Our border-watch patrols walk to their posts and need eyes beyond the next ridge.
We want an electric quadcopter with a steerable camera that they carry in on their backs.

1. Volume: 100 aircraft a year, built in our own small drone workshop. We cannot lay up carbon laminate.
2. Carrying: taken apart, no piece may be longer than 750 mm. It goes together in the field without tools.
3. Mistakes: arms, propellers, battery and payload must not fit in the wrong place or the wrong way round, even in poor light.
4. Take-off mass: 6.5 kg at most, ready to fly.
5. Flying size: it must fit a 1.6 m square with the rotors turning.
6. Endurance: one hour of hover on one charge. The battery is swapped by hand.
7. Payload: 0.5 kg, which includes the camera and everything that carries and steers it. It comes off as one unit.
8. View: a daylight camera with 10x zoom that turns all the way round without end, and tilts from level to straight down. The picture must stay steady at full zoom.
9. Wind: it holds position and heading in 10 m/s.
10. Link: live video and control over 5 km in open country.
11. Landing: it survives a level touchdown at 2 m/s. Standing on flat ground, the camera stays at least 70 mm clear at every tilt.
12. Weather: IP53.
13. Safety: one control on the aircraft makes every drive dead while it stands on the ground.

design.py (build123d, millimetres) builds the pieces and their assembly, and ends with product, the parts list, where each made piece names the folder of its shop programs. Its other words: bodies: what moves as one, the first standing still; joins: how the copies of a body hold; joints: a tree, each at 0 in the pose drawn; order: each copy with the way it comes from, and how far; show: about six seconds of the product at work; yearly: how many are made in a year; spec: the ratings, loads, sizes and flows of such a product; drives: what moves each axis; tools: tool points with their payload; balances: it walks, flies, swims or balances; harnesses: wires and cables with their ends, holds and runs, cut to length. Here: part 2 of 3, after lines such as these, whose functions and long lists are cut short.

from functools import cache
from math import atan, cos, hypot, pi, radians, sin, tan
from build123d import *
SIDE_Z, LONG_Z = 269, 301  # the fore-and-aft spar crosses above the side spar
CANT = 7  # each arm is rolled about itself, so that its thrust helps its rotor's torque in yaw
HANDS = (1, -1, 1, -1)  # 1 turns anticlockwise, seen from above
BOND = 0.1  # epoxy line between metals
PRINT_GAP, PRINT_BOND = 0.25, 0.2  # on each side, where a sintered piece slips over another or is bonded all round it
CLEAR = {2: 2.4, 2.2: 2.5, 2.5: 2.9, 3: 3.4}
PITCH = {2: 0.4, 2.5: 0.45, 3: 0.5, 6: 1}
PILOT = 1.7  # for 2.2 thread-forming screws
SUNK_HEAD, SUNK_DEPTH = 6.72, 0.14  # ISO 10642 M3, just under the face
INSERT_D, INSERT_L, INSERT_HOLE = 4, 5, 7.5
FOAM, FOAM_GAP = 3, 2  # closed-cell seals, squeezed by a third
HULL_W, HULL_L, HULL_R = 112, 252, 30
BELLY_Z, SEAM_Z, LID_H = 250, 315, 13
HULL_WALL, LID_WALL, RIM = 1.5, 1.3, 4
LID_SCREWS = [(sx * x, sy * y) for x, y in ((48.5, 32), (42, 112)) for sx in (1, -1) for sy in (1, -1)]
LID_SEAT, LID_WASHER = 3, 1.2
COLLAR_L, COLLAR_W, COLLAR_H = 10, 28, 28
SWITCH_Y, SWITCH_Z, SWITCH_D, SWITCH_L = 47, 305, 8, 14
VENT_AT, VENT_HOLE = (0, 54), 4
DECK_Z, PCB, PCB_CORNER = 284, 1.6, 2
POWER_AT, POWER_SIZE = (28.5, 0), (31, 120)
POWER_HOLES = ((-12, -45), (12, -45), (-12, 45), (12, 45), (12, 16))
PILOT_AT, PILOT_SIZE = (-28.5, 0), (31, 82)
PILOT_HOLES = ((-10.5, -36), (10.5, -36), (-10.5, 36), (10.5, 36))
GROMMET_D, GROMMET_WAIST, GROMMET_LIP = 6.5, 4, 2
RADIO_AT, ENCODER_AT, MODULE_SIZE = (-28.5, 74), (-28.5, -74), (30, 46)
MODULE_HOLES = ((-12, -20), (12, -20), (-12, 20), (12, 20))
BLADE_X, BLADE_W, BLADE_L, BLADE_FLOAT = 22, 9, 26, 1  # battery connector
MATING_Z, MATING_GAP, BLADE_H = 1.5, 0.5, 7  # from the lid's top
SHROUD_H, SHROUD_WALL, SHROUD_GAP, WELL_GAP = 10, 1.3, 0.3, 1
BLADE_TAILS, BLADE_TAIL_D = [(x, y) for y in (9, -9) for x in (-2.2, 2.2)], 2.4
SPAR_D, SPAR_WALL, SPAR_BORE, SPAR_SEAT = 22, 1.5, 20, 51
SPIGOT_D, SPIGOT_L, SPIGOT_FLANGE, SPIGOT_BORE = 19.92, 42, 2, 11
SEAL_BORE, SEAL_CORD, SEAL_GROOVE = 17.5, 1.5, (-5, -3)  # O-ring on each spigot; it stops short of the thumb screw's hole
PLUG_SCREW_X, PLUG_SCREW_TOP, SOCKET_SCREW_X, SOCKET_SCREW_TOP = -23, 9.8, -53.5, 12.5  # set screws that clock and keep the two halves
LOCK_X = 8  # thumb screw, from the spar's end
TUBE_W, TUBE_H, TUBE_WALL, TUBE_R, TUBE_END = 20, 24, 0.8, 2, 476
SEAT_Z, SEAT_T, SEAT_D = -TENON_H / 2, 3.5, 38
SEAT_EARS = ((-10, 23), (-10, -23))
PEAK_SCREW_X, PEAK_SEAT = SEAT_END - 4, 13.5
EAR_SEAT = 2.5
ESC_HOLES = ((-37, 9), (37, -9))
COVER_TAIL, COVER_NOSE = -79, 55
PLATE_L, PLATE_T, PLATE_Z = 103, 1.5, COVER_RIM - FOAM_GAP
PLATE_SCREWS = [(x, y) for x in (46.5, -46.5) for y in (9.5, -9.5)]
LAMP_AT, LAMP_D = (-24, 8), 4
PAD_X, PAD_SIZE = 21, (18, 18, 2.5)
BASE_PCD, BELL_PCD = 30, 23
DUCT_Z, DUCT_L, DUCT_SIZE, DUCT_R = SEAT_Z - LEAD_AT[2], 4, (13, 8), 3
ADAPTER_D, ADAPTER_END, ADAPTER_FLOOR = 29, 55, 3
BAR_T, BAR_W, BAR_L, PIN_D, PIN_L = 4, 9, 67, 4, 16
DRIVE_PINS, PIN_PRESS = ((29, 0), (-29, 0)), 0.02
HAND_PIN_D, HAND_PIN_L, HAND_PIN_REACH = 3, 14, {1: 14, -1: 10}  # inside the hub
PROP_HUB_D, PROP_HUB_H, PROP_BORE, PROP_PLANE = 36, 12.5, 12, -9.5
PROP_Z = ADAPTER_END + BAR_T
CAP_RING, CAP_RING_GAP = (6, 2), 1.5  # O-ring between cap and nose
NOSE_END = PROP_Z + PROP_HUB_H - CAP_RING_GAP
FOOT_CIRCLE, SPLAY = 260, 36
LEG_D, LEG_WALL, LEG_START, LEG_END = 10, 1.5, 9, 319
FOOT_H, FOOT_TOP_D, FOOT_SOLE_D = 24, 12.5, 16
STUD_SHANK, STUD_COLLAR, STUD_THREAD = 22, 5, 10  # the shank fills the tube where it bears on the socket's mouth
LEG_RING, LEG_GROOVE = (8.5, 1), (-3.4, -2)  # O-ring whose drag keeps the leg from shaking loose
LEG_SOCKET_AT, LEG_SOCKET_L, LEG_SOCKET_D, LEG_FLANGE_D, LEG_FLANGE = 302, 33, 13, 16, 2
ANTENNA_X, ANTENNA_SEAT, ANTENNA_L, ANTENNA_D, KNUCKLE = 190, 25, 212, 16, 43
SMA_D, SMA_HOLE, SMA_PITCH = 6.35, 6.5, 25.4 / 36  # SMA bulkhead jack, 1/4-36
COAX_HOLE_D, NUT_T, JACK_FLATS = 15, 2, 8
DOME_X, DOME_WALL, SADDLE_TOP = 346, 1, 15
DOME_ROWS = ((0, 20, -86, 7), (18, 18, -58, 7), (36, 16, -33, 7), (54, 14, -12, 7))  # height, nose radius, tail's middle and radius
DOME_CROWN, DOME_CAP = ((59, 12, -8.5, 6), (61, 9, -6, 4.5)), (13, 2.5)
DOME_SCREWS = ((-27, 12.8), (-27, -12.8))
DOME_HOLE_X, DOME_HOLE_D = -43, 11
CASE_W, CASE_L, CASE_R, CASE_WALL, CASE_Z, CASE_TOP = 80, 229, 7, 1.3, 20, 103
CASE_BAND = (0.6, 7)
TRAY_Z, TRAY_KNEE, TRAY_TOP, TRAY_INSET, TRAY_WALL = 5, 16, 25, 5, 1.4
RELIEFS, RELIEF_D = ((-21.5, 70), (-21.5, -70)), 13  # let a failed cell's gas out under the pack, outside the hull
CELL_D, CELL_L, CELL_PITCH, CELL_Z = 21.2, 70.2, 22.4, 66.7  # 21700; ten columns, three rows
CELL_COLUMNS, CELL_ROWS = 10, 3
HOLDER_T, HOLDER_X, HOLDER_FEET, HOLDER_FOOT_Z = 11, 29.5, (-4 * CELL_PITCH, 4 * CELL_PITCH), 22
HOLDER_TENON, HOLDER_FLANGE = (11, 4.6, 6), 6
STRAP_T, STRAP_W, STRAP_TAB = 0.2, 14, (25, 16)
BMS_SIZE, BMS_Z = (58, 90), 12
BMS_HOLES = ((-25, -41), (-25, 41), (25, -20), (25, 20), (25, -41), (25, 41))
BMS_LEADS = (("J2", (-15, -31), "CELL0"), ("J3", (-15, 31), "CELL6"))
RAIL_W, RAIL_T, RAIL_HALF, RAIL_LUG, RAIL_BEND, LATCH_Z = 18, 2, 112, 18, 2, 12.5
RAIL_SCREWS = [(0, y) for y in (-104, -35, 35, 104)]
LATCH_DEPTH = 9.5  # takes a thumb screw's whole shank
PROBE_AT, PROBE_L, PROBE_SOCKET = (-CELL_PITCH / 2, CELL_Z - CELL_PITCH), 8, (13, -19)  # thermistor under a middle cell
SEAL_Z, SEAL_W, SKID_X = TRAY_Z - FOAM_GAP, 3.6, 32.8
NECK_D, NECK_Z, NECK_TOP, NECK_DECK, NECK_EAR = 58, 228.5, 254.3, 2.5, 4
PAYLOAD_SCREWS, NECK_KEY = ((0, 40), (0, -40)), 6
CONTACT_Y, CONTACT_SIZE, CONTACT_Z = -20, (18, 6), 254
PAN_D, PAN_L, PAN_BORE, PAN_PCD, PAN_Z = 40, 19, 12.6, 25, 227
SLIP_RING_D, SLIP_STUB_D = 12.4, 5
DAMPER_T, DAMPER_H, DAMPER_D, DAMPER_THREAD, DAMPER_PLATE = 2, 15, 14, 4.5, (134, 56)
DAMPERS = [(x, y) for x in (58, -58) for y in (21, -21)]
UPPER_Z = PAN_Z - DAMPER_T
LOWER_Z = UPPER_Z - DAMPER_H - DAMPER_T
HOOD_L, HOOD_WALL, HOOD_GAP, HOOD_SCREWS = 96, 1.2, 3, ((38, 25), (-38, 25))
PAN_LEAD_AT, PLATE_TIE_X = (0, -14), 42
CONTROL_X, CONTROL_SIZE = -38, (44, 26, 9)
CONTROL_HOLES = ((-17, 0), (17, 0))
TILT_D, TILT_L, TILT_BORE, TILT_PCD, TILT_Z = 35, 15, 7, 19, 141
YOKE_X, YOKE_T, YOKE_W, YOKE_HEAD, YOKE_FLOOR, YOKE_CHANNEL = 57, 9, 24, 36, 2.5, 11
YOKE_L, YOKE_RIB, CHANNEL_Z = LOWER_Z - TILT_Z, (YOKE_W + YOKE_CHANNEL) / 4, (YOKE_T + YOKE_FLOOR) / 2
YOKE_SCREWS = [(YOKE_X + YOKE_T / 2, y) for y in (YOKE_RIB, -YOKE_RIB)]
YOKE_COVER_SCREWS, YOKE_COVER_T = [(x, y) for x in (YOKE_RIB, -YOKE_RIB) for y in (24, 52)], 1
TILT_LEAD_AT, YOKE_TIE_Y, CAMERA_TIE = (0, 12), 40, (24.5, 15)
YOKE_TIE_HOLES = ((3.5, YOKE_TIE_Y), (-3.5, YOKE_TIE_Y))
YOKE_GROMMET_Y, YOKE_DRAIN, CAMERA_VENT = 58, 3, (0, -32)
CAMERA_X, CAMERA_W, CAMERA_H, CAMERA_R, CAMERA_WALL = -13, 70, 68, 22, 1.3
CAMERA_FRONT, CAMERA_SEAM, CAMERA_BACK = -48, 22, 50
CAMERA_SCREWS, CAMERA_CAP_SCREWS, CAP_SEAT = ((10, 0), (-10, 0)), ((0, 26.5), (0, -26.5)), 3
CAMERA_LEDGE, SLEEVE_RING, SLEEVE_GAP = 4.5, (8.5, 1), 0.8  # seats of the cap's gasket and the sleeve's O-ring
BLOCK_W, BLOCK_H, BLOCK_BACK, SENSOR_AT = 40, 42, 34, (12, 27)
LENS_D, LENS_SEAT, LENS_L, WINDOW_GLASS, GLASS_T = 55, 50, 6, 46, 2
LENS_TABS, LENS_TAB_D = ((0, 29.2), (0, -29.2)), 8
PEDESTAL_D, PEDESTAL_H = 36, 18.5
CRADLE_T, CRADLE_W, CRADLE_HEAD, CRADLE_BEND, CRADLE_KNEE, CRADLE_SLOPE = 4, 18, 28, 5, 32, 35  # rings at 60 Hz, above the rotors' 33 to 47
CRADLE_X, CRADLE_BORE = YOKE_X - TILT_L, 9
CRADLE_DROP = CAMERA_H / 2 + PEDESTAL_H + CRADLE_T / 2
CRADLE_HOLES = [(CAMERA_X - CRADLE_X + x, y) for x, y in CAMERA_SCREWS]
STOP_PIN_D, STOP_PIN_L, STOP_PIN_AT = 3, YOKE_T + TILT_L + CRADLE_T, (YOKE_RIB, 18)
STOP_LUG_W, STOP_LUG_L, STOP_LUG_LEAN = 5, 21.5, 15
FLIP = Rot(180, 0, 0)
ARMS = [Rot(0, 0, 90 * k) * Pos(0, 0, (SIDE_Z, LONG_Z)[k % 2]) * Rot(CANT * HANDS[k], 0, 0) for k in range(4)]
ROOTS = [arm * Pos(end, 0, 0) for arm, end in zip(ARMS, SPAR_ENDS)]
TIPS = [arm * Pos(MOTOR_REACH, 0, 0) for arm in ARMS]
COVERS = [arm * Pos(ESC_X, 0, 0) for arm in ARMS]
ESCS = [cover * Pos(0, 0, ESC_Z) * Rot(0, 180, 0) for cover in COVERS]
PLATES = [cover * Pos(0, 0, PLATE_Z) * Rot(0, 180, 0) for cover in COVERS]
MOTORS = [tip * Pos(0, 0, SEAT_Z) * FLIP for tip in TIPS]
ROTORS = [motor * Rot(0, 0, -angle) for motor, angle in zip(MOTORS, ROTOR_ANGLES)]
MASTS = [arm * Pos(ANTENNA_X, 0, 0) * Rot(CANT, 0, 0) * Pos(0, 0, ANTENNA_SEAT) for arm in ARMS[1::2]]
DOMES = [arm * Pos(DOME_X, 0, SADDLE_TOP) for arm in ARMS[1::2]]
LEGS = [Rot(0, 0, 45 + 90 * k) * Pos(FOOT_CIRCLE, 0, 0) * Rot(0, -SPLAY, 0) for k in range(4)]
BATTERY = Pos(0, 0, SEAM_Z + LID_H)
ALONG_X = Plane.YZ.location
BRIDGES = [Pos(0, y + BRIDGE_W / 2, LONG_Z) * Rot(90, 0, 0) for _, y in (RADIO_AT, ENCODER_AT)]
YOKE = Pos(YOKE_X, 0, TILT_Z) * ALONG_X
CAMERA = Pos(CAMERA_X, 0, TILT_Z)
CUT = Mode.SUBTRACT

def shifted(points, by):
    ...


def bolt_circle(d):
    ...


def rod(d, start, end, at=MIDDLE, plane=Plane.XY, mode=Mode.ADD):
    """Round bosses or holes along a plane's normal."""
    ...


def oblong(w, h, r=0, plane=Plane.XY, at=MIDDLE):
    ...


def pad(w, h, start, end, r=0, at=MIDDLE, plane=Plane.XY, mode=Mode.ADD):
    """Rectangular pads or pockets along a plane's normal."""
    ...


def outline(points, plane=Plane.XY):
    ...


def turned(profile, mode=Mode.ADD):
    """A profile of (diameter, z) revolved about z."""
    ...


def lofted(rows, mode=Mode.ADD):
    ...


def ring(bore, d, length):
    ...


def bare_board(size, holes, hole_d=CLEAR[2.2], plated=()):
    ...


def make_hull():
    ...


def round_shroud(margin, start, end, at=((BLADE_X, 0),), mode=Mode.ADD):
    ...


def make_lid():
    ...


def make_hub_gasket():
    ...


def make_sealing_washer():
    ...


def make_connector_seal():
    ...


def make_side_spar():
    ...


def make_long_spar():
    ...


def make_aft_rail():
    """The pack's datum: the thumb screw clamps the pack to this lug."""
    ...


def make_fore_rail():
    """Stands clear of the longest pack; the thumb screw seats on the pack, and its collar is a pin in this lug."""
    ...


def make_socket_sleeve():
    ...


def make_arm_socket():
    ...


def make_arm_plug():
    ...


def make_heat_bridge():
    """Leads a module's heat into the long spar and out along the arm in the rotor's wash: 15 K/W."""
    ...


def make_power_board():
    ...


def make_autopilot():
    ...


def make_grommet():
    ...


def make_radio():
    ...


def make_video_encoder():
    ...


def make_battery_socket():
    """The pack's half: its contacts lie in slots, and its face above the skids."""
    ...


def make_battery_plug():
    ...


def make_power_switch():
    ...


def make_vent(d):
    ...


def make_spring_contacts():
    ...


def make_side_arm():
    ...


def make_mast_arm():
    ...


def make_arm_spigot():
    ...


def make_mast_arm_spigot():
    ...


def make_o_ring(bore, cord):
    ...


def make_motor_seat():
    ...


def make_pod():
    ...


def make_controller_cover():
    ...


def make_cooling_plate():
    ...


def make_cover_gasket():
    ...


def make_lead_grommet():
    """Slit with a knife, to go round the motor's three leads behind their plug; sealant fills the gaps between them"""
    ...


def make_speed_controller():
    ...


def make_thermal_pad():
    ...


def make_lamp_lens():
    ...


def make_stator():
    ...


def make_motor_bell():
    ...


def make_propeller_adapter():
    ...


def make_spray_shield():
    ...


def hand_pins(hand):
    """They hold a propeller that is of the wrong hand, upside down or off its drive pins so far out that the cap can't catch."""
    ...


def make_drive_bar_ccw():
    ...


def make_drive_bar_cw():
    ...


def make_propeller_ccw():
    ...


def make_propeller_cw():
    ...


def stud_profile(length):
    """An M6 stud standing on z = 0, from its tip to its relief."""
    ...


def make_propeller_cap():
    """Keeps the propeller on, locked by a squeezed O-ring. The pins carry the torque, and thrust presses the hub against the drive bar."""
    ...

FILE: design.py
# Legs. Glass-epoxy springs: a level landing at 2 m/s puts 150 N on each foot and 350 MPa in each tube, half of what it bears

def make_leg():
    return ring(LEG_D - 2 * LEG_WALL, LEG_D, LEG_END - LEG_START)


STUD_SHANK_D = LEG_D - 2 * LEG_WALL - 2 * BOND
STUD_BACK = [(STUD_SHANK_D - 1, -STUD_COLLAR - STUD_SHANK), (STUD_SHANK_D, 0.5 - STUD_COLLAR - STUD_SHANK), (STUD_SHANK_D, -STUD_COLLAR)]


def make_leg_stud():
    with BuildPart() as stud:
        turned([(0, STUD_THREAD), *stud_profile(STUD_THREAD), (LEG_D - 1.2, 0), (LEG_D - 0.2, -0.5), (LEG_D - 0.2, -STUD_COLLAR),
                *STUD_BACK[::-1], (0, -STUD_COLLAR - STUD_SHANK)])
        turned([(LEG_RING[0], z) for z in LEG_GROOVE] + [(LEG_D, z) for z in LEG_GROOVE[::-1]], CUT)
    return stud.part


LEG_SEAT = LEG_END + STUD_COLLAR - LEG_SOCKET_AT
LEG_SOCKET_OUTSIDE = [(LEG_SOCKET_D - 1, LEG_SOCKET_L), (LEG_SOCKET_D, LEG_SOCKET_L - 0.5), (LEG_SOCKET_D, LEG_FLANGE), (LEG_FLANGE_D, LEG_FLANGE)]


def make_leg_socket():
    with BuildPart() as socket:
        turned([*LEG_SOCKET_OUTSIDE, (LEG_FLANGE_D, 0), (LEG_D + 1.3, 0), (LEG_D + 0.1, 0.6), (LEG_D + 0.1, LEG_SEAT), (6, LEG_SEAT), (6, LEG_SOCKET_L)])  # M6
    return socket.part


SOLE = Plane(Rot(0, SPLAY, 0))


def make_foot():
    """Turned on its leg by hand until the sole lies flat."""
    with BuildPart() as foot:
        turned([(0, -8), (FOOT_SOLE_D + 1, -8), (FOOT_TOP_D, FOOT_H), (LEG_D - 0.6, FOOT_H), (LEG_D - 0.9, LEG_START), (0, LEG_START)])
        split(bisect_by=SOLE)
    return foot.part


# Antennas and satellite receivers

def make_antenna_mount():
    upright, top = Plane(Rot(CANT, 0, 0)), TUBE_H / 2
    with BuildPart() as mount:
        pad(TUBE_W + 3, 14, -14, 14, 3, [(0, top - 5)], Plane.YZ)
        rod(ANTENNA_D, top - 2, ANTENNA_SEAT, plane=upright)
        pad(30, TUBE_W + 2 * PRINT_GAP, -top, top, mode=CUT)
        rod(COAX_HOLE_D - 2 * PRINT_GAP, top - 1.5, top)
        rod(COAX_HOLE_D - 2.4, top - 1.5, top, mode=CUT)
        with BuildSketch(upright.offset(ANTENNA_SEAT - 2)):  # holds the jack, which comes up from inside the tube
            RegularPolygon(JACK_FLATS / 2 + PRINT_GAP, 6, major_radius=False)
        extrude(amount=top - ANTENNA_SEAT, mode=CUT)
        rod(SMA_HOLE + PRINT_GAP, top, ANTENNA_SEAT, plane=upright, mode=CUT)
    return mount.part


def hexagon(flats, start, end):
    with BuildSketch(Plane.XY.offset(start)) as sketch:
        RegularPolygon(flats / 2, 6, major_radius=False)
    extrude(sketch.sketch, end - start)


def make_antenna_jack():
    with BuildPart() as jack:
        hexagon(JACK_FLATS, -4, -2)
        rod(SMA_D, -2, 8)
        rod(3, -6, -4)
    return jack.part


def make_panel_nut(d, flats):
    with BuildPart() as nut:
        hexagon(flats, 0, NUT_T)
        rod(d, 0, NUT_T, mode=CUT)
    return nut.part


def make_antenna():
    with BuildPart() as antenna:
        turned([(SMA_D, 0), (ANTENNA_D - 1, 0), (ANTENNA_D, 1), (ANTENNA_D, 14), (ANTENNA_D - 2, 15), (ANTENNA_D, 16), (ANTENNA_D, KNUCKLE),
                (12.5, KNUCKLE + 3), (7, ANTENNA_L), (0, ANTENNA_L), (0, 7), (SMA_D, 7)])
        fillet(antenna.edges().sort_by(Axis.Z)[-1], 2.5)
    return antenna.part


def teardrop(z, nose, tail_x, tail, inset=0):
    nose, tail = nose - inset, tail - inset
    lean = (nose - tail) / tail_x
    wide = (1 - lean ** 2) ** 0.5
    a, b = (nose * lean, nose * wide), (tail_x + tail * lean, tail * wide)
    with BuildSketch(Plane.XY.offset(z)) as sketch:
        with BuildLine():
            ThreePointArc((a[0], -a[1]), (nose, 0), a)
            Line(a, b)
            ThreePointArc(b, (tail_x - tail, 0), (b[0], -b[1]))
            Line((b[0], -b[1]), (a[0], -a[1]))
        make_face()
    return sketch.sketch


def make_dome():
    with BuildPart() as room:
        loft([teardrop(z, nose, tail_x + DOME_WALL, tail, DOME_WALL) for z, nose, tail_x, tail in DOME_ROWS])
        with Locations((0, 0, DOME_ROWS[-1][0])):
            Cone(12.5, 7, 6, align=(Align.CENTER, Align.CENTER, Align.MIN))
        pad(5.5, 9, 0, 7, 2, [(x, y * 1.15) for x, y in DOME_SCREWS], mode=CUT)
    with BuildPart() as dome:
        loft([teardrop(*row) for row in DOME_ROWS])
        loft([teardrop(*row) for row in (DOME_ROWS[-1], *DOME_CROWN)])
        rod(DOME_CAP[0], DOME_CROWN[-1][0], DOME_CROWN[-1][0] + DOME_CAP[1])
        fillet(dome.edges().sort_by(Axis.Z)[-1], 1.5)
        add(room.part, mode=CUT)
        rod(PILOT, 0, 6, DOME_SCREWS, mode=CUT)
    return dome.part


def make_dome_saddle():
    under, hole = TUBE_H / 2 - SADDLE_TOP, [(DOME_HOLE_X, 0)]
    with BuildPart() as saddle:
        extrude(teardrop(*DOME_ROWS[0]), 1.5, dir=(0, 0, -1))
        pad(100, 10, under, -1.5, 3, [(-38, 0)])
        pad(22, TUBE_W + 3, under - 6, -1.5, 1, hole)
        pad(30, TUBE_W + 2 * PRINT_GAP, under - 6, under, at=hole, mode=CUT)
        rod(DOME_HOLE_D - 2 * PRINT_GAP, under - 1.5, 2, hole)  # lines the hole, and stands above any water under the dome
        rod(DOME_HOLE_D - 2.4, under - 1.5, 2, hole, mode=CUT)
        rod(CLEAR[2.2], under, 0, DOME_SCREWS, mode=CUT)
    return saddle.part


def make_satellite_receiver():
    with BuildPart() as receiver:
        turned([(0, 0), (29, 0), (29, 9), (20, 11), (19, 50), (15, 52), (0, 52)])  # board in a can, helix above it
        pad(6, 8.3, 2, 7, at=[(-13, 0)])
    return receiver.part


# Battery

def make_battery_case():
    with BuildPart() as case:
        pad(CASE_W, CASE_L, CASE_Z, CASE_TOP, CASE_R)
        fillet(case.edges().group_by(Axis.Z)[-1], 5)
        offset(amount=-CASE_WALL, openings=case.faces().sort_by(Axis.Z)[0])
        with BuildSketch(Plane.XY.offset(CASE_Z)):  # band round the rim
            RectangleRounded(CASE_W + 2 * CASE_BAND[0], CASE_L + 2 * CASE_BAND[0], CASE_R + CASE_BAND[0])
            RectangleRounded(CASE_W, CASE_L, CASE_R, mode=CUT)
        extrude(amount=CASE_BAND[1])
    return case.part


def tray_body(inset):
    w, length, r = CASE_W - 2 * inset, CASE_L - 2 * inset, CASE_R - inset
    with BuildPart() as body:
        lofted([(TRAY_Z, w - 2 * TRAY_INSET, length - 2 * TRAY_INSET, r), (TRAY_KNEE, w, length, r)])
        pad(w, length, TRAY_KNEE, TRAY_TOP, r)
    return body.part


def make_battery_tray():
    long, thick, deep = HOLDER_TENON
    feet = [(x, y) for x in (HOLDER_X, -HOLDER_X) for y in HOLDER_FEET]
    with BuildPart() as room:
        add(tray_body(CASE_WALL + PRINT_BOND + TRAY_WALL))
        split(bisect_by=Plane.XY.offset(TRAY_Z + TRAY_WALL))
        pad(HOLDER_T, long + 4, 0, HOLDER_FOOT_Z, 1, feet, mode=CUT)
        rod(5.5, 0, BMS_Z, BMS_HOLES, mode=CUT)
        round_shroud(WELL_GAP + TRAY_WALL, 0, BMS_Z, mode=CUT)
    with BuildPart() as tray:
        add(tray_body(CASE_WALL + PRINT_BOND))
        add(room.part, mode=CUT)
        pad(1.4, 190, 0, TRAY_Z, at=[(side * x, 0) for x in (RAIL_W / 2 + 1, SKID_X) for side in (1, -1)])  # guides and skids
        rod(PILOT, BMS_Z - 6, BMS_Z, BMS_HOLES, mode=CUT)
        for end in (1, -1):
            rod(10, end * (RAIL_HALF - LATCH_DEPTH - 1.5), end * RAIL_HALF, [(0, LATCH_Z)], Plane.XZ)
            pad(RAIL_W + 4, 4, TRAY_Z + 4, RAIL_LUG + 3, at=[(0, end * (RAIL_HALF - 2))])
            pad(RAIL_W + 1, 4, 0, RAIL_LUG + 1, at=[(0, end * (RAIL_HALF + 2))], mode=CUT)
        for end in (1, -1):
            rod(INSERT_D, end * (RAIL_HALF - LATCH_DEPTH), end * RAIL_HALF, [(0, LATCH_Z)], Plane.XZ, CUT)
            lead_in = [(end * (RAIL_HALF - 1.5), LATCH_Z - 5.5), (end * RAIL_HALF, LATCH_Z - 5.5), (end * RAIL_HALF, LATCH_Z - 3)]
            extrude(outline(lead_in, Plane.YZ), RAIL_W, both=True, mode=CUT)
        pad(thick + 2 * PRINT_GAP, long + 2 * PRINT_GAP, HOLDER_FOOT_Z - deep - 1, HOLDER_FOOT_Z, at=feet, mode=CUT)
        round_shroud(WELL_GAP, TRAY_Z, BMS_Z - TRAY_WALL, mode=CUT)  # well for the lid's shroud; the socket is bonded in its roof
        pad(BLADE_W + 2 * PRINT_BOND, BLADE_L + 2 * PRINT_BOND, TRAY_Z, BMS_Z, 1, [(BLADE_X, 0)], mode=CUT)
        rod(RELIEF_D, TRAY_Z, TRAY_Z + TRAY_WALL, RELIEFS, mode=CUT)
    return tray.part


def make_cell_holder():
    high, sole = CELL_ROWS * CELL_PITCH + 1.4, HOLDER_FOOT_Z - CELL_Z
    with BuildPart() as holder:
        with BuildSketch():
            RectangleRounded(CELL_COLUMNS * CELL_PITCH + 1.4, high, CELL_PITCH / 2 + 0.7)
            with Locations(*[(x, sole) for x in HOLDER_FEET]):
                Rectangle(HOLDER_TENON[0] + 4, 12, align=(Align.CENTER, Align.MIN))
            with GridLocations(CELL_PITCH, CELL_PITCH, CELL_COLUMNS, CELL_ROWS):
                Circle(CELL_D / 2 + PRINT_BOND, mode=CUT)
            with GridLocations(CELL_PITCH, CELL_PITCH, CELL_COLUMNS - 1, CELL_ROWS - 1):
                Circle(3.8, mode=CUT)
        extrude(amount=HOLDER_T / 2, both=True)
        pad((CELL_COLUMNS - 1) * CELL_PITCH, 1, -HOLDER_T / 2 - HOLDER_FLANGE, 0, at=[(0, side * (high / 2 - 0.4)) for side in (1, -1)])  # flanges stiffen the thin webs
        pad(*HOLDER_TENON[:2], -sole, HOLDER_TENON[2] - sole, 1, [(x, 0) for x in HOLDER_FEET], Plane.XZ)
    return holder.part


def make_cell():
    with BuildPart() as cell:
        turned([(0, -CELL_L / 2), (CELL_D, -CELL_L / 2), (CELL_D, CELL_L / 2 - 0.6), (9, CELL_L / 2 - 0.6), (9, CELL_L / 2), (0, CELL_L / 2)])
    return cell.part


def strap(columns, rows, tab=False):
    with BuildPart() as bus:
        with BuildSketch():
            RectangleRounded((columns - 1) * CELL_PITCH + STRAP_W, (rows - 1) * CELL_PITCH + STRAP_W, 3)
            if tab:
                with Locations((0, -STRAP_TAB[1] / 2 - 2)):
                    RectangleRounded(*STRAP_TAB, 2)
            with GridLocations(CELL_PITCH, CELL_PITCH, columns, rows):
                SlotOverall(7, 1.2, mode=CUT)  # sends the welding current through the cell's cap
            if rows > 1:
                with GridLocations(CELL_PITCH, CELL_PITCH, columns - 1, 1):
                    Circle(6, mode=CUT)
        extrude(amount=STRAP_T)
    return bus.part


def make_link_strap():
    return strap(CELL_COLUMNS // 2, 2)


def make_bridge_strap():
    return strap(CELL_COLUMNS, 1)


def make_end_strap():
    return strap(CELL_COLUMNS // 2, 1, tab=True)


def make_cell_cushion():
    with BuildPart() as cushion:
        pad(32, 210, -FOAM, 0, 4)
    return cushion.part


def make_cell_thermistor():
    with BuildPart() as probe:
        pad(4, 3, -PROBE_L, 0, 0.5, [(0, -CELL_D / 2 - 0.5)])
        rod(CELL_D, -PROBE_L, 0, mode=CUT)
    return probe.part


def make_battery_board():
    return bare_board(BMS_SIZE, BMS_HOLES, plated=[(BLADE_TAIL_D, shifted(BLADE_TAILS, (BLADE_X, 0))), (4.4, [place for _, place, _ in BMS_LEADS])])


# Gimbal

def make_pan_housing():
    deck = PAN_Z + PAN_L
    with BuildPart() as housing:
        rod(NECK_D, NECK_Z, NECK_TOP)
        chamfer(housing.edges().sort_by(Axis.Z)[-1], 0.6)
        with BuildSketch(Plane.XY.offset(BELLY_Z)):
            SlotCenterPoint((0, 0), PAYLOAD_SCREWS[0], 20)
        extrude(amount=-NECK_EAR)
        pad(NECK_KEY, NECK_KEY, BELLY_Z - NECK_EAR, NECK_TOP, at=[(NECK_D / 2, 0)])  # lets the payload seat one way only
        rod(NECK_D - 3, NECK_Z, deck, mode=CUT)
        rod(NECK_D - 4, deck + NECK_DECK, NECK_TOP, mode=CUT)
        pad(*CONTACT_SIZE, deck + NECK_DECK, CONTACT_Z - 4, at=[(0, CONTACT_Y)])
        rod(SLIP_RING_D + 2 * PRINT_BOND, deck, NECK_TOP, mode=CUT)
        rod(CLEAR[2.5], deck, NECK_TOP, bolt_circle(PAN_PCD), mode=CUT)
        rod(CLEAR[3], deck, BELLY_Z, PAYLOAD_SCREWS, mode=CUT)
    return housing.part


def make_contact_pads():
    with BuildPart() as block:
        pad(*CONTACT_SIZE, -4, 0)
    return block.part


def gimbal_stator(d, length, bore, pcd):
    with BuildPart() as stator:
        turned([(bore + 2.1, 1.55), (bore + 5, 1.55), (bore + 5, 0), (d - 1, 0), (d, 0.5), (d, 5.5), (d - 7, 5.5), (d - 7, length - 5.8), (bore + 2.1, length - 5.8)])
        rod(2.5, 0, 5, bolt_circle(pcd), mode=CUT)
    return stator.part


def gimbal_rotor(d, length, bore, pcd):
    with BuildPart() as rotor:
        turned([(bore, 0.5), (bore + 4.4, 0.5), (bore + 4.4, 1.5), (bore + 2, 1.5), (bore + 2, length - 5.5), (d - 6, length - 5.5), (d - 6, 5.9), (d, 5.9), (d, length - 1), (d - 2, length), (bore, length)])
        rod(2.5, length - 5, length, bolt_circle(pcd), mode=CUT)
    return rotor.part


def make_pan_stator():
    return gimbal_stator(PAN_D, PAN_L, PAN_BORE, PAN_PCD)


def make_pan_rotor():
    return gimbal_rotor(PAN_D, PAN_L, PAN_BORE, PAN_PCD)


def make_tilt_stator():
    return gimbal_stator(TILT_D, TILT_L, TILT_BORE, TILT_PCD)


def make_tilt_rotor():
    return gimbal_rotor(TILT_D, TILT_L, TILT_BORE, TILT_PCD)


def make_slip_ring_body():
    with BuildPart() as body:
        rod(SLIP_RING_D, 3, PAN_L + NECK_DECK - 1)
        rod(SLIP_STUB_D + 0.1, 3, PAN_L - 2, mode=CUT)
    return body.part


def make_slip_ring_rotor():
    with BuildPart() as rotor:
        rod(SLIP_STUB_D, -DAMPER_T, PAN_L - 2.2)
    return rotor.part


def make_upper_damper_plate():
    with BuildPart() as plate:
        pad(*DAMPER_PLATE, 0, DAMPER_T, 7)
        rod(CLEAR[2.2], 0, DAMPER_T, [(x, side * y) for x, y in HOOD_SCREWS for side in (1, -1)], mode=CUT)
        rod(CLEAR[3], 0, DAMPER_T, DAMPERS, mode=CUT)
        rod(CLEAR[2.5], 0, DAMPER_T, bolt_circle(PAN_PCD), mode=CUT)
        rod(SLIP_STUB_D + 2 * BOND, 0, DAMPER_T, mode=CUT)
        rod(9, 0, DAMPER_T, [PAN_LEAD_AT], mode=CUT)
    return plate.part


def make_lower_damper_plate():
    with BuildPart() as plate:
        pad(*DAMPER_PLATE, 0, DAMPER_T, 7)
        pad(44, 20, 0, DAMPER_T, 5, [(12, 0)], mode=CUT)
        pad(22, 36, 0, DAMPER_T, 5, [(CONTROL_X, 0)], mode=CUT)
        rod(CLEAR[3], 0, DAMPER_T, DAMPERS + YOKE_SCREWS + [(PLATE_TIE_X, 4), (PLATE_TIE_X, -4)], mode=CUT)
        rod(CLEAR[2.5], 0, DAMPER_T, shifted(CONTROL_HOLES, (CONTROL_X, 0)), mode=CUT)
        pad(9, 10, 0, DAMPER_T, 3, [(YOKE_X + 3.5, 0)], mode=CUT)
    return plate.part


def make_damper():
    """A hollow ball, as it hangs under load. The camera bounces at 13 Hz on the four, which pass a fifth of the shake in hover."""
    with BuildPart() as damper:
        with Locations((0, 0, DAMPER_H / 2)):
            Sphere(DAMPER_D / 2)
        rod(8, 0, DAMPER_H)
        rod(3, 0, DAMPER_H, mode=CUT)
        with BuildPart(mode=CUT), Locations((0, 0, DAMPER_H / 2)):
            Sphere(DAMPER_D / 2 - 1)
            Box(DAMPER_D, DAMPER_D, DAMPER_H - 2 * DAMPER_THREAD, mode=Mode.INTERSECT)
    return damper.part


def make_gimbal_hood():
    """One of two halves that keep rain off the controller's sockets. Its hooks catch the lower plate if a damper tears."""
    edge = DAMPER_PLATE[1] / 2
    inside, outside, hook_z = edge + HOOD_GAP, edge + HOOD_GAP + HOOD_WALL, LOWER_Z - HOOD_GAP

    def strip(length, stations, inner, bottom, top):
        pad(length, outside - inner, bottom, top, at=[(x, (inner + outside) / 2) for x in stations])

    screws = [x for x, _ in HOOD_SCREWS]
    with BuildPart() as hood:
        strip(HOOD_L, [0], inside, LOWER_Z, UPPER_Z)
        strip(HOOD_L, [0], edge - 4, UPPER_Z - HOOD_WALL, UPPER_Z)
        strip(HOOD_WALL, [end * (HOOD_L - HOOD_WALL) / 2 for end in (1, -1)], CONTROL_SIZE[1] / 2 + HOOD_GAP, LOWER_Z + DAMPER_T + HOOD_GAP, UPPER_Z)
        strip(6, screws, edge - 6, UPPER_Z - 6, UPPER_Z)
        strip(12, screws, inside, hook_z, LOWER_Z)
        strip(12, screws, edge - 5, hook_z - 1.5, hook_z)
        rod(PILOT, UPPER_Z - 6, UPPER_Z, HOOD_SCREWS, mode=CUT)
    return hood.part


def make_gimbal_controller():
    with BuildPart() as case:
        pad(*CONTROL_SIZE[:2], 0, CONTROL_SIZE[2], 2)
        rod(2.5, 0, 5, CONTROL_HOLES, mode=CUT)
    return case.part


def keyhole(head, width, length, blend):
    with BuildSketch() as plan:
        Circle(head / 2)
        Rectangle(width, length, align=(Align.CENTER, Align.MIN))
        fillet(plan.vertices().filter_by(lambda v: 1 < v.Y < head / 2), blend)
    return plan.sketch


def yoke_plan():
    return keyhole(YOKE_HEAD, YOKE_W, YOKE_L, 12)


def yoke_channel():
    return keyhole(YOKE_HEAD - 4, YOKE_CHANNEL, YOKE_L + 6, 3)


def make_yoke_arm():
    with BuildPart() as arm:
        extrude(yoke_plan(), YOKE_T)
        extrude(Pos(0, 0, YOKE_FLOOR) * yoke_channel(), YOKE_T, mode=CUT)
        rod(TILT_BORE + 1, 0, YOKE_FLOOR, [(0, 0), TILT_LEAD_AT], mode=CUT)
        rod(CLEAR[2.5], 0, YOKE_FLOOR, (*bolt_circle(TILT_PCD), *YOKE_TIE_HOLES), mode=CUT)
        rod(2, YOKE_T - 5, YOKE_T, YOKE_COVER_SCREWS, mode=CUT)  # M2
        rod(3, -YOKE_L, 8 - YOKE_L, [(x, YOKE_T / 2) for x in (YOKE_RIB, -YOKE_RIB)], Plane.XZ, CUT)  # M3
        rod(YOKE_DRAIN, 0, YOKE_HEAD, [(0, CHANNEL_Z)], Plane.XZ, CUT)
        rod(STOP_PIN_D - PIN_PRESS, 0, YOKE_T, [STOP_PIN_AT], mode=CUT)  # the pin is pressed in flush with the cover's face
    return arm.part


def make_yoke_grommet():
    """Shuts the top of the wire channel; sealant fills the gaps between the wires"""
    with BuildPart() as grommet:
        pad(YOKE_CHANNEL + 1, YOKE_T - YOKE_FLOOR + 0.6, 0, DUCT_L, 0.5)
        rod(3.8, 0, DUCT_L, mode=CUT)
    return grommet.part


def make_yoke_cover():
    with BuildPart() as cover:
        extrude(keyhole(YOKE_HEAD, YOKE_W, YOKE_L - 0.3, 12), YOKE_COVER_T)
        rod(CLEAR[2], 0, YOKE_COVER_T, YOKE_COVER_SCREWS, mode=CUT)
    return cover.part


CRADLE_PATH = [(-CRADLE_T / 2, 0), (-CRADLE_T / 2, -CRADLE_KNEE),
               (-CRADLE_T / 2 - (CRADLE_DROP - CRADLE_KNEE) / tan(radians(CRADLE_SLOPE)), -CRADLE_DROP), (CRADLE_HOLES[1][0], -CRADLE_DROP)]


def cradle_head():
    """Its lug meets the stop pin at 29 degrees up, and the strap at 122 down, so that a hand can't wind up the camera's wires."""
    with BuildSketch() as head:
        add(keyhole(CRADLE_HEAD, STOP_LUG_W, STOP_LUG_L, 2))
        fillet(head.vertices().group_by(Axis.Y)[-1], 1)
    return head.sketch


def make_cradle():
    with BuildPart() as cradle:
        with BuildLine(Plane.XZ) as path:
            FilletPolyline(*CRADLE_PATH, radius=CRADLE_BEND + CRADLE_T / 2)
        sweep(oblong(CRADLE_T, CRADLE_W, at=CRADLE_PATH[:1]), path.wire())
        extrude(Plane.YZ * Rot(0, 0, STOP_LUG_LEAN) * cradle_head(), CRADLE_T, dir=(-1, 0, 0))
        rod(CRADLE_W, -CRADLE_DROP - CRADLE_T / 2, -CRADLE_DROP + CRADLE_T / 2, CRADLE_HOLES[1:])
        rod(CRADLE_BORE, -CRADLE_T, 0, plane=Plane.YZ, mode=CUT)
        rod(CLEAR[2.5], -CRADLE_T, 0, bolt_circle(TILT_PCD), Plane.YZ, CUT)
        rod(CLEAR[3], -CRADLE_DROP - CRADLE_T, 0, CRADLE_HOLES, mode=CUT)
    return cradle.part


def make_pedestal():
    with BuildPart() as pedestal:
        rod(PEDESTAL_D, -PEDESTAL_H, 0)
        fillet(pedestal.edges().sort_by(Axis.Z)[0], 2)
        rod(PEDESTAL_D - 2.6, 1.5 - PEDESTAL_H, 0, mode=CUT)
        rod(8, -PEDESTAL_H, 0, CAMERA_SCREWS)
        rod(CLEAR[3], -PEDESTAL_H, 0, CAMERA_SCREWS, mode=CUT)
    return pedestal.part


REARWARD = Plane((0, 0, 0), x_dir=(1, 0, 0), z_dir=(0, 1, 0))


def camera_band(inset, start, end, mode=Mode.ADD):
    pad(CAMERA_W - 2 * inset, CAMERA_H - 2 * inset, start, end, CAMERA_R - inset, plane=REARWARD, mode=mode)


@cache
def camera_body(inset):
    with BuildPart() as body:
        camera_band(inset, CAMERA_FRONT + inset, CAMERA_BACK - inset)
        fillet(body.edges().group_by(Axis.Y)[0], 5 - inset)
        fillet(body.edges().group_by(Axis.Y)[-1], 12 - inset)
    return body.part


def gasket_seat(start, end):
    with BuildPart() as ledge:
        camera_band(0, start, end)
        camera_band(CAMERA_LEDGE, start, end, CUT)
    return ledge.part


def make_camera_gasket():
    with BuildPart() as gasket:
        for inset, mode in ((CAMERA_WALL + 0.2, Mode.ADD), (CAMERA_LEDGE - 0.2, CUT)):
            pad(CAMERA_W - 2 * inset, CAMERA_H - 2 * inset, 0, FOAM, CAMERA_R - inset, mode=mode)
    return gasket.part

def make_camera_shell():
    sleeve_end = CRADLE_X - CRADLE_T - CAMERA_X - SLEEVE_GAP
    with BuildPart() as room:
        add(camera_body(CAMERA_WALL))
        rod(9, -CAMERA_H, -BLOCK_H / 2, CAMERA_SCREWS, mode=CUT)
        pad(1.5, 40, -CAMERA_H, -BLOCK_H / 2, at=shifted(CAMERA_SCREWS, (0, -3)), mode=CUT)
        pad(12, 7, -1.5, 1.5, at=shifted([CAMERA_TIE], (6, 0)), mode=CUT)  # bridge for a cable tie
        pad(5, 3.6, -1.5, 1.5, at=shifted([CAMERA_TIE], (4.3, 0)))
        add(gasket_seat(CAMERA_SEAM - FOAM_GAP - 1.4, CAMERA_SEAM - FOAM_GAP), mode=CUT)
        pad(5, 8, CAMERA_SEAM - 9, CAMERA_SEAM - FOAM_GAP, 0, [(x, y * 1.15) for x, y in CAMERA_CAP_SCREWS], REARWARD, CUT)
        rod(5.6, CAMERA_SEAM - 9, CAMERA_SEAM, CAMERA_CAP_SCREWS, REARWARD, CUT)
    with BuildPart() as shell:
        add(camera_body(0))
        rod(LENS_TAB_D - 2 * PRINT_GAP, CAMERA_FRONT - LENS_L, CAMERA_FRONT + 4, LENS_TABS, REARWARD)
        rod(12, 0, sleeve_end, plane=Plane.YZ)  # hides the wires on their way to the tilt motor's bore
        rod(CRADLE_BORE - 0.6, sleeve_end, sleeve_end + CRADLE_T, plane=Plane.YZ)  # lines the cradle's hole, and takes a knock before the cradle bends
        add(room.part, mode=CUT)
        split(bisect_by=REARWARD.offset(CAMERA_SEAM), keep=Keep.BOTTOM)
        rod(9, BLOCK_W / 2, sleeve_end - 1.5, plane=Plane.YZ, mode=CUT)
        rod(TILT_BORE - 1, BLOCK_W / 2, sleeve_end + CRADLE_T, plane=Plane.YZ, mode=CUT)
        rod(LENS_SEAT + 2 * PRINT_BOND, CAMERA_FRONT, CAMERA_FRONT + 3, plane=REARWARD, mode=CUT)
        rod(CLEAR[3], -CAMERA_H, 0, CAMERA_SCREWS, mode=CUT)
        rod(VENT_HOLE, -CAMERA_H, 0, [CAMERA_VENT], mode=CUT)
        rod(PILOT, CAMERA_SEAM - 7.5, CAMERA_SEAM, CAMERA_CAP_SCREWS, REARWARD, CUT)
    return shell.part


def make_camera_cap():
    with BuildPart() as lip:
        camera_band(CAMERA_WALL / 2, CAMERA_SEAM, CAMERA_SEAM + 1.4)  # presses on the gasket
        camera_band(CAMERA_LEDGE + PRINT_GAP, CAMERA_SEAM - 3, CAMERA_SEAM)
        camera_band(CAMERA_LEDGE + PRINT_GAP + 1, CAMERA_SEAM - 3, CAMERA_SEAM + 2, CUT)
        pad(7, CAMERA_H, CAMERA_SEAM - 3, CAMERA_SEAM, plane=REARWARD, mode=CUT)
    with BuildPart() as room:
        add(camera_body(CAMERA_WALL))
        pad(7, 12, CAMERA_SEAM, CAMERA_BACK, 3, [(x, y * 1.09) for x, y in CAMERA_CAP_SCREWS], REARWARD, CUT)
    with BuildPart() as cap:
        add(camera_body(0))
        add(room.part, mode=CUT)
        split(bisect_by=REARWARD.offset(CAMERA_SEAM))
        add(lip.part)
        rod(CLEAR[2.2], CAMERA_SEAM, CAMERA_BACK, CAMERA_CAP_SCREWS, REARWARD, CUT)
        rod(4.8, CAMERA_SEAM + CAP_SEAT, CAMERA_BACK, CAMERA_CAP_SCREWS, REARWARD, CUT)
    return cap.part


LENS_OUTSIDE = [(LENS_D - 1.6, LENS_L), (LENS_D, LENS_L - 0.8), (LENS_D, 0)]
LENS_INSIDE = [(LENS_D - 4, LENS_L), (WINDOW_GLASS + 0.6, GLASS_T + 1), (WINDOW_GLASS + 0.6, 0), (WINDOW_GLASS - 4, 0), (WINDOW_GLASS - 4, -2)]


def make_lens_ring():
    with BuildPart() as bezel:
        turned([*LENS_OUTSIDE, (LENS_SEAT, 0), (LENS_SEAT, -2), *LENS_INSIDE[::-1]])
        rod(LENS_TAB_D, 0, LENS_L, LENS_TABS, mode=CUT)
    return bezel.part


def make_window():
    with BuildPart() as glass:
        rod(WINDOW_GLASS, 0, GLASS_T)
        chamfer(glass.edges().filter_by(GeomType.CIRCLE), 0.3)
    return glass.part


def make_camera_block():
    with BuildPart() as block:
        pad(BLOCK_W, BLOCK_H, -24, BLOCK_BACK, 3, plane=REARWARD)
        rod(37, CAMERA_FRONT + 4, -24, plane=REARWARD)
        rod(30, CAMERA_FRONT + 4, CAMERA_FRONT + 6, plane=REARWARD, mode=CUT)
        rod(3, -BLOCK_H / 2, 6 - BLOCK_H / 2, CAMERA_SCREWS, mode=CUT)
    return block.part


def make_camera_sensor():
    with BuildPart() as sensor:
        pad(16, 14, 0, 5, 1)
    return sensor.part


# Standard fasteners

def make_button_screw(d, length):
    head, high = {2.5: (4.7, 1.4), 3: (5.7, 1.65)}[d]
    with BuildPart() as screw:
        turned([(0, -length), (0.77 * d, -length), (d, 0.12 * d - length), (d, 0), (head, 0), (head, 0.15 * high), (0.85 * head, 0.55 * high), (0.5 * head, high), (0, high)])
        with BuildSketch(Plane.XY.offset(high)):
            RegularPolygon(d / 3, 6)
        extrude(amount=-0.7 * high, mode=CUT)
    return screw.part


def make_cap_screw(d, length):
    head = {2: 3.8, 3: 5.5}[d]
    with BuildPart() as screw:
        turned([(0, -length), (0.77 * d, -length), (d, 0.12 * d - length), (d, 0), (head, 0), (head, 0.9 * d), (0.9 * head, d), (0, d)])
        with BuildSketch(Plane.XY.offset(d)):
            RegularPolygon(0.45 * d, 6)
        extrude(amount=-0.55 * d, mode=CUT)
    return screw.part


def hexagon_socket(flats, depth):
    with BuildSketch() as sketch:
        RegularPolygon(flats / 2, 6, major_radius=False)
    extrude(sketch.sketch, -depth, mode=CUT)


def make_countersunk_screw(length):
    with BuildPart() as screw:
        turned([(0, -length), (2.4, -length), (3, 0.3 - length), (3, (3 - SUNK_HEAD) / 2), (SUNK_HEAD, 0), (0, 0)])
        hexagon_socket(2, 1.3)
    return screw.part


def make_set_screw(length):
    with BuildPart() as screw:
        turned([(0, -length), (2.3, -length), (3, 0.36 - length), (3, 0), (0, 0)])
        hexagon_socket(1.5, 0.39 * length)
    return screw.part


def make_tapping_screw(length):
    with BuildPart() as screw:
        turned([(0, -length), (0.4, -length), (2.2, 1.76 - length), (2.2, 0), (4.2, 0), (4.2, 1.06), (2.8, 1.83), (0, 1.83)])
        pad(2.2, 0.5, 0.9, 2, mode=CUT)
        pad(0.5, 2.2, 0.9, 2, mode=CUT)
    return screw.part


def make_thumb_screw():
    with BuildPart() as screw:
        turned([(0, -8), (2.4, -8), (3, -7.7), (3, 0), (6, 0), (6, 5), (11.4, 5), (12, 5.3), (12, 7.2), (11.4, 7.5), (0, 7.5)])
        with Locations((0, 0, 6.25)), PolarLocations(6, 34):
            Box(0.6, 0.6, 2.5, rotation=(0, 0, 45), mode=CUT)
    return screw.part


def make_insert():
    with BuildPart() as insert:
        rod(INSERT_D, -INSERT_L, 0)
        rod(3, -INSERT_L, 0, mode=CUT)
    return insert.part


def make_dowel(d, length):
    with BuildPart() as pin:
        rod(d, 0, length)
        chamfer(pin.edges().filter_by(GeomType.CIRCLE), d / 10)
    return pin.part


def places(frames, points, z=0, turn=Rot(0, 0, 0)):
    return [frame * Pos(x, y, z) * turn for frame in frames for x, y in points]


# Six groups of five cells: up the fore half of the pack, then down the aft half. A group's plus end looks to +x or -x in turn.
GROUPS = [(-1, -1), (-1, 0), (-1, 1), (1, 1), (1, 0), (1, -1)]  # half and row
GROUP_Y = CELL_COLUMNS * CELL_PITCH / 4
LINKS = ((0, 1), (1, 2), (3, 4), (4, 5))


def strap_place(side, *groups):
    y, z = (sum(GROUPS[g][i] for g in groups) / len(groups) for i in (0, 1))
    return BATTERY * Pos(side * (CELL_L + STRAP_T) / 2 - STRAP_T / 2, y * GROUP_Y, CELL_Z + z * CELL_PITCH) * ALONG_X


if __name__ == "__main__":
    HUB = [Pos(0, 0, 0)]
    SWITCH = Pos(-HULL_W / 2, SWITCH_Y, SWITCH_Z) * Rot(0, -90, 0)
    LATCHES = [BATTERY * Pos(0, end * RAIL_HALF, LATCH_Z) * Rot(-90 * end, 0, 0) for end in (1, -1)]
    CELLS = [BATTERY * Pos(0, half * GROUP_Y + k * CELL_PITCH, CELL_Z + row * CELL_PITCH) * Rot(0, -90 if g % 2 else 90, 0)
             for g, (half, row) in enumerate(GROUPS) for k in range(-2, 3)]
    LENS = CAMERA * Pos(0, CAMERA_FRONT, 0) * Rot(90, 0, 0)
    SQUEEZE = (FOAM - FOAM_GAP) / 2  # seals are drawn free, as far into one face as into the other
    m25x6, m3x6, m3x8 = make_button_screw(2.5, 6), make_button_screw(3, 6), make_button_screw(3, 8)
    short_tapping, long_tapping = make_tapping_screw(6.5), make_tapping_screw(9.5)
    insert, thumb_screw, sealing_washer, thermal_pad, vent = make_insert(), make_thumb_screw(), make_sealing_washer(), make_thermal_pad(), make_vent(9)
    HOODS = [Rot(0, 0, 0), Rot(0, 0, 180)]

    def each(piece, frames, shift=Pos(0, 0, 0)):
        return [frame * shift * piece for frame in frames]

    assembly = Compound(children=[
        Pos(0, 0, 0) * make_hull(),  # Hull-1
        Pos(0, 0, SEAM_Z) * make_lid(),  # Lid-1
        Pos(0, 0, SEAM_Z + SQUEEZE - FOAM) * make_hub_gasket(),  # Hub gasket-1
        *each(insert, places(HUB, LID_SCREWS, SEAM_Z)),  # Lid insert
        *each(sealing_washer, places(HUB, LID_SCREWS, SEAM_Z + LID_SEAT)),  # Sealing washer
        *each(m3x8, places(HUB, LID_SCREWS, SEAM_Z + LID_SEAT + LID_WASHER)),  # Lid screw
        Pos(0, 0, SIDE_Z) * make_side_spar(),  # Side spar-1
        Pos(0, 0, LONG_Z) * Rot(0, 0, 90) * make_long_spar(),  # Long spar-1
        *each(make_socket_sleeve(), ROOTS, Pos(-SPAR_SEAT, 0, 0) * ALONG_X),  # Socket sleeve
        *each(make_arm_socket(), ROOTS, Pos(-SPAR_SEAT, 0, 0) * ALONG_X),  # Arm socket
        *each(make_set_screw(6), ROOTS, Pos(SOCKET_SCREW_X, 0, SOCKET_SCREW_TOP)),  # Socket screw
        *each(make_heat_bridge(), BRIDGES),  # Heat bridge
        Pos(*POWER_AT, DECK_Z) * make_power_board(),  # Power board-1
        Pos(BLADE_X, 0, DECK_Z + PCB) * make_battery_plug(),  # Battery plug-1
        Pos(*PILOT_AT, DECK_Z + GROMMET_LIP) * make_autopilot(),  # Autopilot-1
        *each(make_grommet(), places([Pos(*PILOT_AT)], PILOT_HOLES, DECK_Z)),  # Autopilot grommet
        *each(make_tapping_screw(13), places([Pos(*PILOT_AT)], PILOT_HOLES, DECK_Z + 2 * GROMMET_LIP + PCB)),  # Autopilot screw
        Pos(*RADIO_AT, DECK_Z) * make_radio(),  # Radio-1
        Pos(*ENCODER_AT, DECK_Z) * make_video_encoder(),  # Video encoder-1
        *each(short_tapping, places([Pos(*POWER_AT)], POWER_HOLES, DECK_Z + PCB)),  # Board screw
        *each(short_tapping, places([Pos(*RADIO_AT), Pos(*ENCODER_AT)], MODULE_HOLES, DECK_Z + PCB)),  # Board screw
        SWITCH * make_power_switch(),  # Power switch-1
        SWITCH * Pos(0, 0, -HULL_WALL - NUT_T) * make_panel_nut(SWITCH_D, 10),  # Switch nut-1
        Pos(*VENT_AT, BELLY_Z + HULL_WALL) * vent,  # Vent-1
        Pos(0, CONTACT_Y, CONTACT_Z) * make_spring_contacts(),  # Spring contacts-1
        *each(insert, places(HUB, PAYLOAD_SCREWS, BELLY_Z, FLIP)),  # Payload insert
        BATTERY * make_aft_rail(),  # Battery rail-1
        BATTERY * Rot(0, 0, 180) * make_fore_rail(),  # Fore battery rail-1
        *each(insert, places([BATTERY], RAIL_SCREWS)),  # Rail insert
        *each(m3x6, places([BATTERY], RAIL_SCREWS, RAIL_T)),  # Rail screw
        BATTERY * Pos(BLADE_X, 0, SEAL_Z) * make_connector_seal(),  # Connector seal-1

        *each(make_leg_socket(), LEGS, Pos(0, 0, LEG_SOCKET_AT)),  # Leg socket
        *each(make_leg(), LEGS, Pos(0, 0, LEG_START)),  # Leg
        *each(make_leg_stud(), LEGS, Pos(0, 0, LEG_END + STUD_COLLAR)),  # Leg stud
        *each(make_o_ring(*LEG_RING), LEGS, Pos(0, 0, LEG_END + STUD_COLLAR + sum(LEG_GROOVE) / 2)),  # Leg lock ring
        *each(make_foot(), LEGS),  # Foot

        *each(make_side_arm(), ROOTS[::2]),  # Side arm
        *each(make_mast_arm(), ROOTS[1::2]),  # Mast arm
        *each(make_arm_spigot(), ROOTS[::2], ALONG_X),  # Arm spigot
        *each(make_mast_arm_spigot(), ROOTS[1::2], ALONG_X),  # Mast arm spigot
        *each(make_o_ring(SEAL_BORE, SEAL_CORD), ROOTS, Pos(sum(SEAL_GROOVE) / 2, 0, 0) * ALONG_X),  # Arm seal
        *each(make_arm_plug(), ROOTS, Pos(-SPIGOT_L, 0, 0) * ALONG_X),  # Arm plug
        *each(make_set_screw(4), ROOTS, Pos(PLUG_SCREW_X, 0, PLUG_SCREW_TOP)),  # Plug screw
        *each(sealing_washer, ROOTS, Pos(-LOCK_X, 0, -COLLAR_H / 2)),  # Sealing washer
        *each(thumb_screw, ROOTS, Pos(-LOCK_X, 0, -COLLAR_H / 2) * FLIP),  # Arm thumb screw
        *each(make_motor_seat(), TIPS, Pos(0, 0, SEAT_Z)),  # Motor seat
        *each(make_pod(), TIPS),  # Pod
        *each(m25x6, places(TIPS, SEAT_EARS, SEAT_Z + SEAT_T + EAR_SEAT)),  # Pod screw
        *each(m25x6, TIPS, Pos(PEAK_SCREW_X, 0, PEAK_SEAT)),  # Peak screw
        *each(make_controller_cover(), COVERS),  # Controller cover
        *each(make_lead_grommet(), COVERS, Pos(COVER_NOSE, 0, DUCT_Z) * ALONG_X),  # Lead grommet
        *each(make_speed_controller(), ESCS),  # Speed controller
        *each(short_tapping, places(ESCS, ESC_HOLES, PCB)),  # Controller screw
        *each(make_cover_gasket(), PLATES, Pos(0, 0, SQUEEZE - FOAM)),  # Cover gasket
        *each(make_cooling_plate(), PLATES),  # Cooling plate
        *each(thermal_pad, places(PLATES, [(PAD_X, 0)]) + places(HUB, (RADIO_AT, ENCODER_AT), DECK_Z)),  # Thermal pad
        *each(make_lamp_lens(), PLATES, Pos(*LAMP_AT)),  # Lamp lens
        *each(short_tapping, places(PLATES, PLATE_SCREWS, PLATE_T)),  # Plate screw

        *each(make_stator(), MOTORS),  # Stator
        *each(make_motor_bell(), ROTORS),  # Motor bell
        *each(m3x8, places(TIPS, bolt_circle(BASE_PCD), SEAT_Z + SEAT_T)),  # Motor screw
        *each(make_propeller_adapter(), ROTORS),  # Propeller adapter
        *each(make_spray_shield(), ROTORS),  # Spray shield
        *each(make_drive_bar_ccw(), ROTORS[::2], Pos(0, 0, ADAPTER_END)),  # Drive bar CCW
        *each(make_drive_bar_cw(), ROTORS[1::2], Pos(0, 0, ADAPTER_END)),  # Drive bar CW
        *each(make_dowel(PIN_D, PIN_L), places(ROTORS, DRIVE_PINS, ADAPTER_END)),  # Drive pin
        *each(make_dowel(HAND_PIN_D, HAND_PIN_L), [pin for rotor, hand in zip(ROTORS, HANDS) for pin in places([rotor], hand_pins(hand), ADAPTER_END)]),  # Key pin
        *each(make_countersunk_screw(30), places(ROTORS, bolt_circle(BELL_PCD), PROP_Z - SUNK_DEPTH)),  # Adapter screw
        *each(make_propeller_ccw(), ROTORS[::2], Pos(0, 0, PROP_Z) * FLIP),  # Propeller CCW
        *each(make_propeller_cw(), ROTORS[1::2], Pos(0, 0, PROP_Z) * FLIP),  # Propeller CW
        *each(make_o_ring(*CAP_RING), ROTORS, Pos(0, 0, NOSE_END + CAP_RING_GAP / 2)),  # Cap lock ring
        *each(make_propeller_cap(), ROTORS, Pos(0, 0, PROP_Z + PROP_HUB_H) * FLIP),  # Propeller cap

        *each(make_antenna_mount(), ARMS[1::2], Pos(ANTENNA_X, 0, 0)),  # Antenna mount
        *each(make_antenna_jack(), MASTS),  # Antenna jack
        *each(make_panel_nut(SMA_D, JACK_FLATS), MASTS),  # Jack nut
        *each(make_antenna(), MASTS, Pos(0, 0, NUT_T)),  # Antenna
        *each(make_dome_saddle(), DOMES),  # Dome saddle
        *each(make_satellite_receiver(), DOMES),  # Satellite receiver
        *each(make_dome(), DOMES),  # Dome
        *each(short_tapping, places(DOMES, DOME_SCREWS, -1.5, FLIP)),  # Dome screw

        BATTERY * make_battery_tray(),  # Battery tray-1
        BATTERY * make_battery_case(),  # Battery case-1
        *each(make_cell_holder(), [BATTERY * Rot(0, 0, turn) * Pos(HOLDER_X, 0, CELL_Z) * ALONG_X for turn in (0, 180)]),  # Cell holder
        *each(make_cell(), CELLS),  # Cell
        *each(make_link_strap(), [strap_place(-1 if a % 2 else 1, a, b) for a, b in LINKS]),  # Link strap
        strap_place(1, 2, 3) * make_bridge_strap(),  # Bridge strap-1
        *each(make_end_strap(), [strap_place(-1, 0), strap_place(-1, 5)]),  # End strap
        BATTERY * Pos(0, 0, CASE_TOP - CASE_WALL) * make_cell_cushion(),  # Cell cushion-1
        BATTERY * Pos(0, *PROBE_AT) * ALONG_X * make_cell_thermistor(),  # Cell thermistor-1
        BATTERY * Pos(0, 0, BMS_Z) * make_battery_board(),  # Battery board-1
        BATTERY * Pos(BLADE_X, 0, MATING_Z) * make_battery_socket(),  # Battery socket-1
        *each(make_vent(RELIEF_D + 6), places([BATTERY], RELIEFS, TRAY_Z, FLIP)),  # Pack vent
        *each(short_tapping, places([BATTERY], BMS_HOLES, BMS_Z + PCB)),  # Battery board screw
        *each(insert, LATCHES),  # Battery insert
        LATCHES[0] * Pos(0, 0, RAIL_T) * thumb_screw,  # Battery thumb screw-1
        LATCHES[1] * thumb_screw,  # Battery thumb screw-2

        Pos(0, 0, 0) * make_pan_housing(),  # Pan housing-1
        *each(thumb_screw, places(HUB, PAYLOAD_SCREWS, BELLY_Z - NECK_EAR, FLIP)),  # Payload thumb screw
        Pos(0, CONTACT_Y, CONTACT_Z) * make_contact_pads(),  # Contact pads-1
        Pos(0, 0, PAN_Z) * make_pan_stator(),  # Pan stator-1
        Pos(0, 0, PAN_Z) * make_pan_rotor(),  # Pan rotor-1
        Pos(0, 0, PAN_Z) * make_slip_ring_body(),  # Slip ring body-1
        Pos(0, 0, PAN_Z) * make_slip_ring_rotor(),  # Slip ring rotor-1
        *each(m25x6, places(HUB, bolt_circle(PAN_PCD), PAN_Z + PAN_L + NECK_DECK)),  # Pan rotor screw
        *each(m25x6, places(HUB, bolt_circle(PAN_PCD), UPPER_Z, FLIP)),  # Pan stator screw
        Pos(0, 0, UPPER_Z) * make_upper_damper_plate(),  # Upper damper plate-1
        Pos(0, 0, LOWER_Z) * make_lower_damper_plate(),  # Lower damper plate-1
        *each(make_damper(), places(HUB, DAMPERS, LOWER_Z + DAMPER_T)),  # Damper
        *each(m3x6, places(HUB, DAMPERS, PAN_Z) + places(HUB, DAMPERS, LOWER_Z, FLIP)),  # Damper screw
        *each(make_gimbal_hood(), HOODS),  # Gimbal hood
        *each(short_tapping, places(HOODS, HOOD_SCREWS, PAN_Z)),  # Hood screw
        Pos(CONTROL_X, 0, LOWER_Z + DAMPER_T) * make_gimbal_controller(),  # Gimbal controller-1
        *each(m25x6, places([Pos(CONTROL_X, 0)], CONTROL_HOLES, LOWER_Z, FLIP)),  # Gimbal controller screw
        YOKE * make_yoke_arm(),  # Yoke arm-1
        YOKE * Pos(*STOP_PIN_AT, YOKE_T - STOP_PIN_L) * make_dowel(STOP_PIN_D, STOP_PIN_L),  # Tilt stop pin-1
        *each(m3x8, places(HUB, YOKE_SCREWS, LOWER_Z + DAMPER_T)),  # Yoke screw
        YOKE * Pos(0, YOKE_GROMMET_Y, CHANNEL_Z) * Rot(90, 0, 0) * make_yoke_grommet(),  # Yoke grommet-1
        YOKE * Pos(0, 0, YOKE_T) * make_yoke_cover(),  # Yoke cover-1
        *each(make_cap_screw(2, 5), places([YOKE], YOKE_COVER_SCREWS, YOKE_T + YOKE_COVER_T)),  # Yoke cover screw
        YOKE * FLIP * make_tilt_stator(),  # Tilt stator-1
        YOKE * FLIP * make_tilt_rotor(),  # Tilt rotor-1
        *each(m25x6, places([YOKE], bolt_circle(TILT_PCD), YOKE_FLOOR)),  # Tilt stator screw
        *each(make_button_screw(2.5, 8), places([YOKE * FLIP], bolt_circle(TILT_PCD), TILT_L + CRADLE_T)),  # Tilt rotor screw
        Pos(CRADLE_X, 0, TILT_Z) * make_cradle(),  # Cradle-1
        CAMERA * Pos(0, 0, -CAMERA_H / 2) * make_pedestal(),  # Pedestal-1
        *each(make_cap_screw(3, 40), places([CAMERA], CAMERA_SCREWS, -CRADLE_DROP - CRADLE_T / 2, FLIP)),  # Camera screw
        CAMERA * make_camera_shell(),  # Camera shell-1
        CAMERA * make_camera_cap(),  # Camera cap-1
        CAMERA * REARWARD.location * Pos(0, 0, CAMERA_SEAM - FOAM_GAP) * make_camera_gasket(),  # Camera gasket-1
        CAMERA * Pos(*CAMERA_VENT, CAMERA_WALL - CAMERA_H / 2) * vent,  # Vent-2
        Pos(CRADLE_X - CRADLE_T - SLEEVE_GAP / 2, 0, TILT_Z) * ALONG_X * make_o_ring(*SLEEVE_RING),  # Sleeve seal-1
        *each(long_tapping, places([CAMERA * REARWARD.location], CAMERA_CAP_SCREWS, CAMERA_SEAM + CAP_SEAT)),  # Camera cap screw
        CAMERA * make_camera_block(),  # Camera block-1
        CAMERA * Pos(*SENSOR_AT, BLOCK_H / 2) * make_camera_sensor(),  # Camera sensor-1
        LENS * make_lens_ring(),  # Lens ring-1
        LENS * make_window(),  # Window-1
    ])


def spot(frame, x=0, y=0, z=0):
    return [round(v, 3) for v in (frame * Pos(x, y, z)).position]


def way(frame, x=0, y=0, z=0):
    return [round(v, 6) for v in (frame * Pos(x, y, z)).position - frame.position]


def copies(name, count, batch=0):
    return [f"{name}-{batch * count + i + 1}" for i in range(count)]


def thread(d, start, end, male=False, pitch=None):
    return {"male": male, "d": d, "pitch": pitch or PITCH[d], "from": list(start), "to": list(end)}


def tapped(d, points, start, end):
    return [thread(d, (x, y, start), (x, y, end)) for x, y in points]
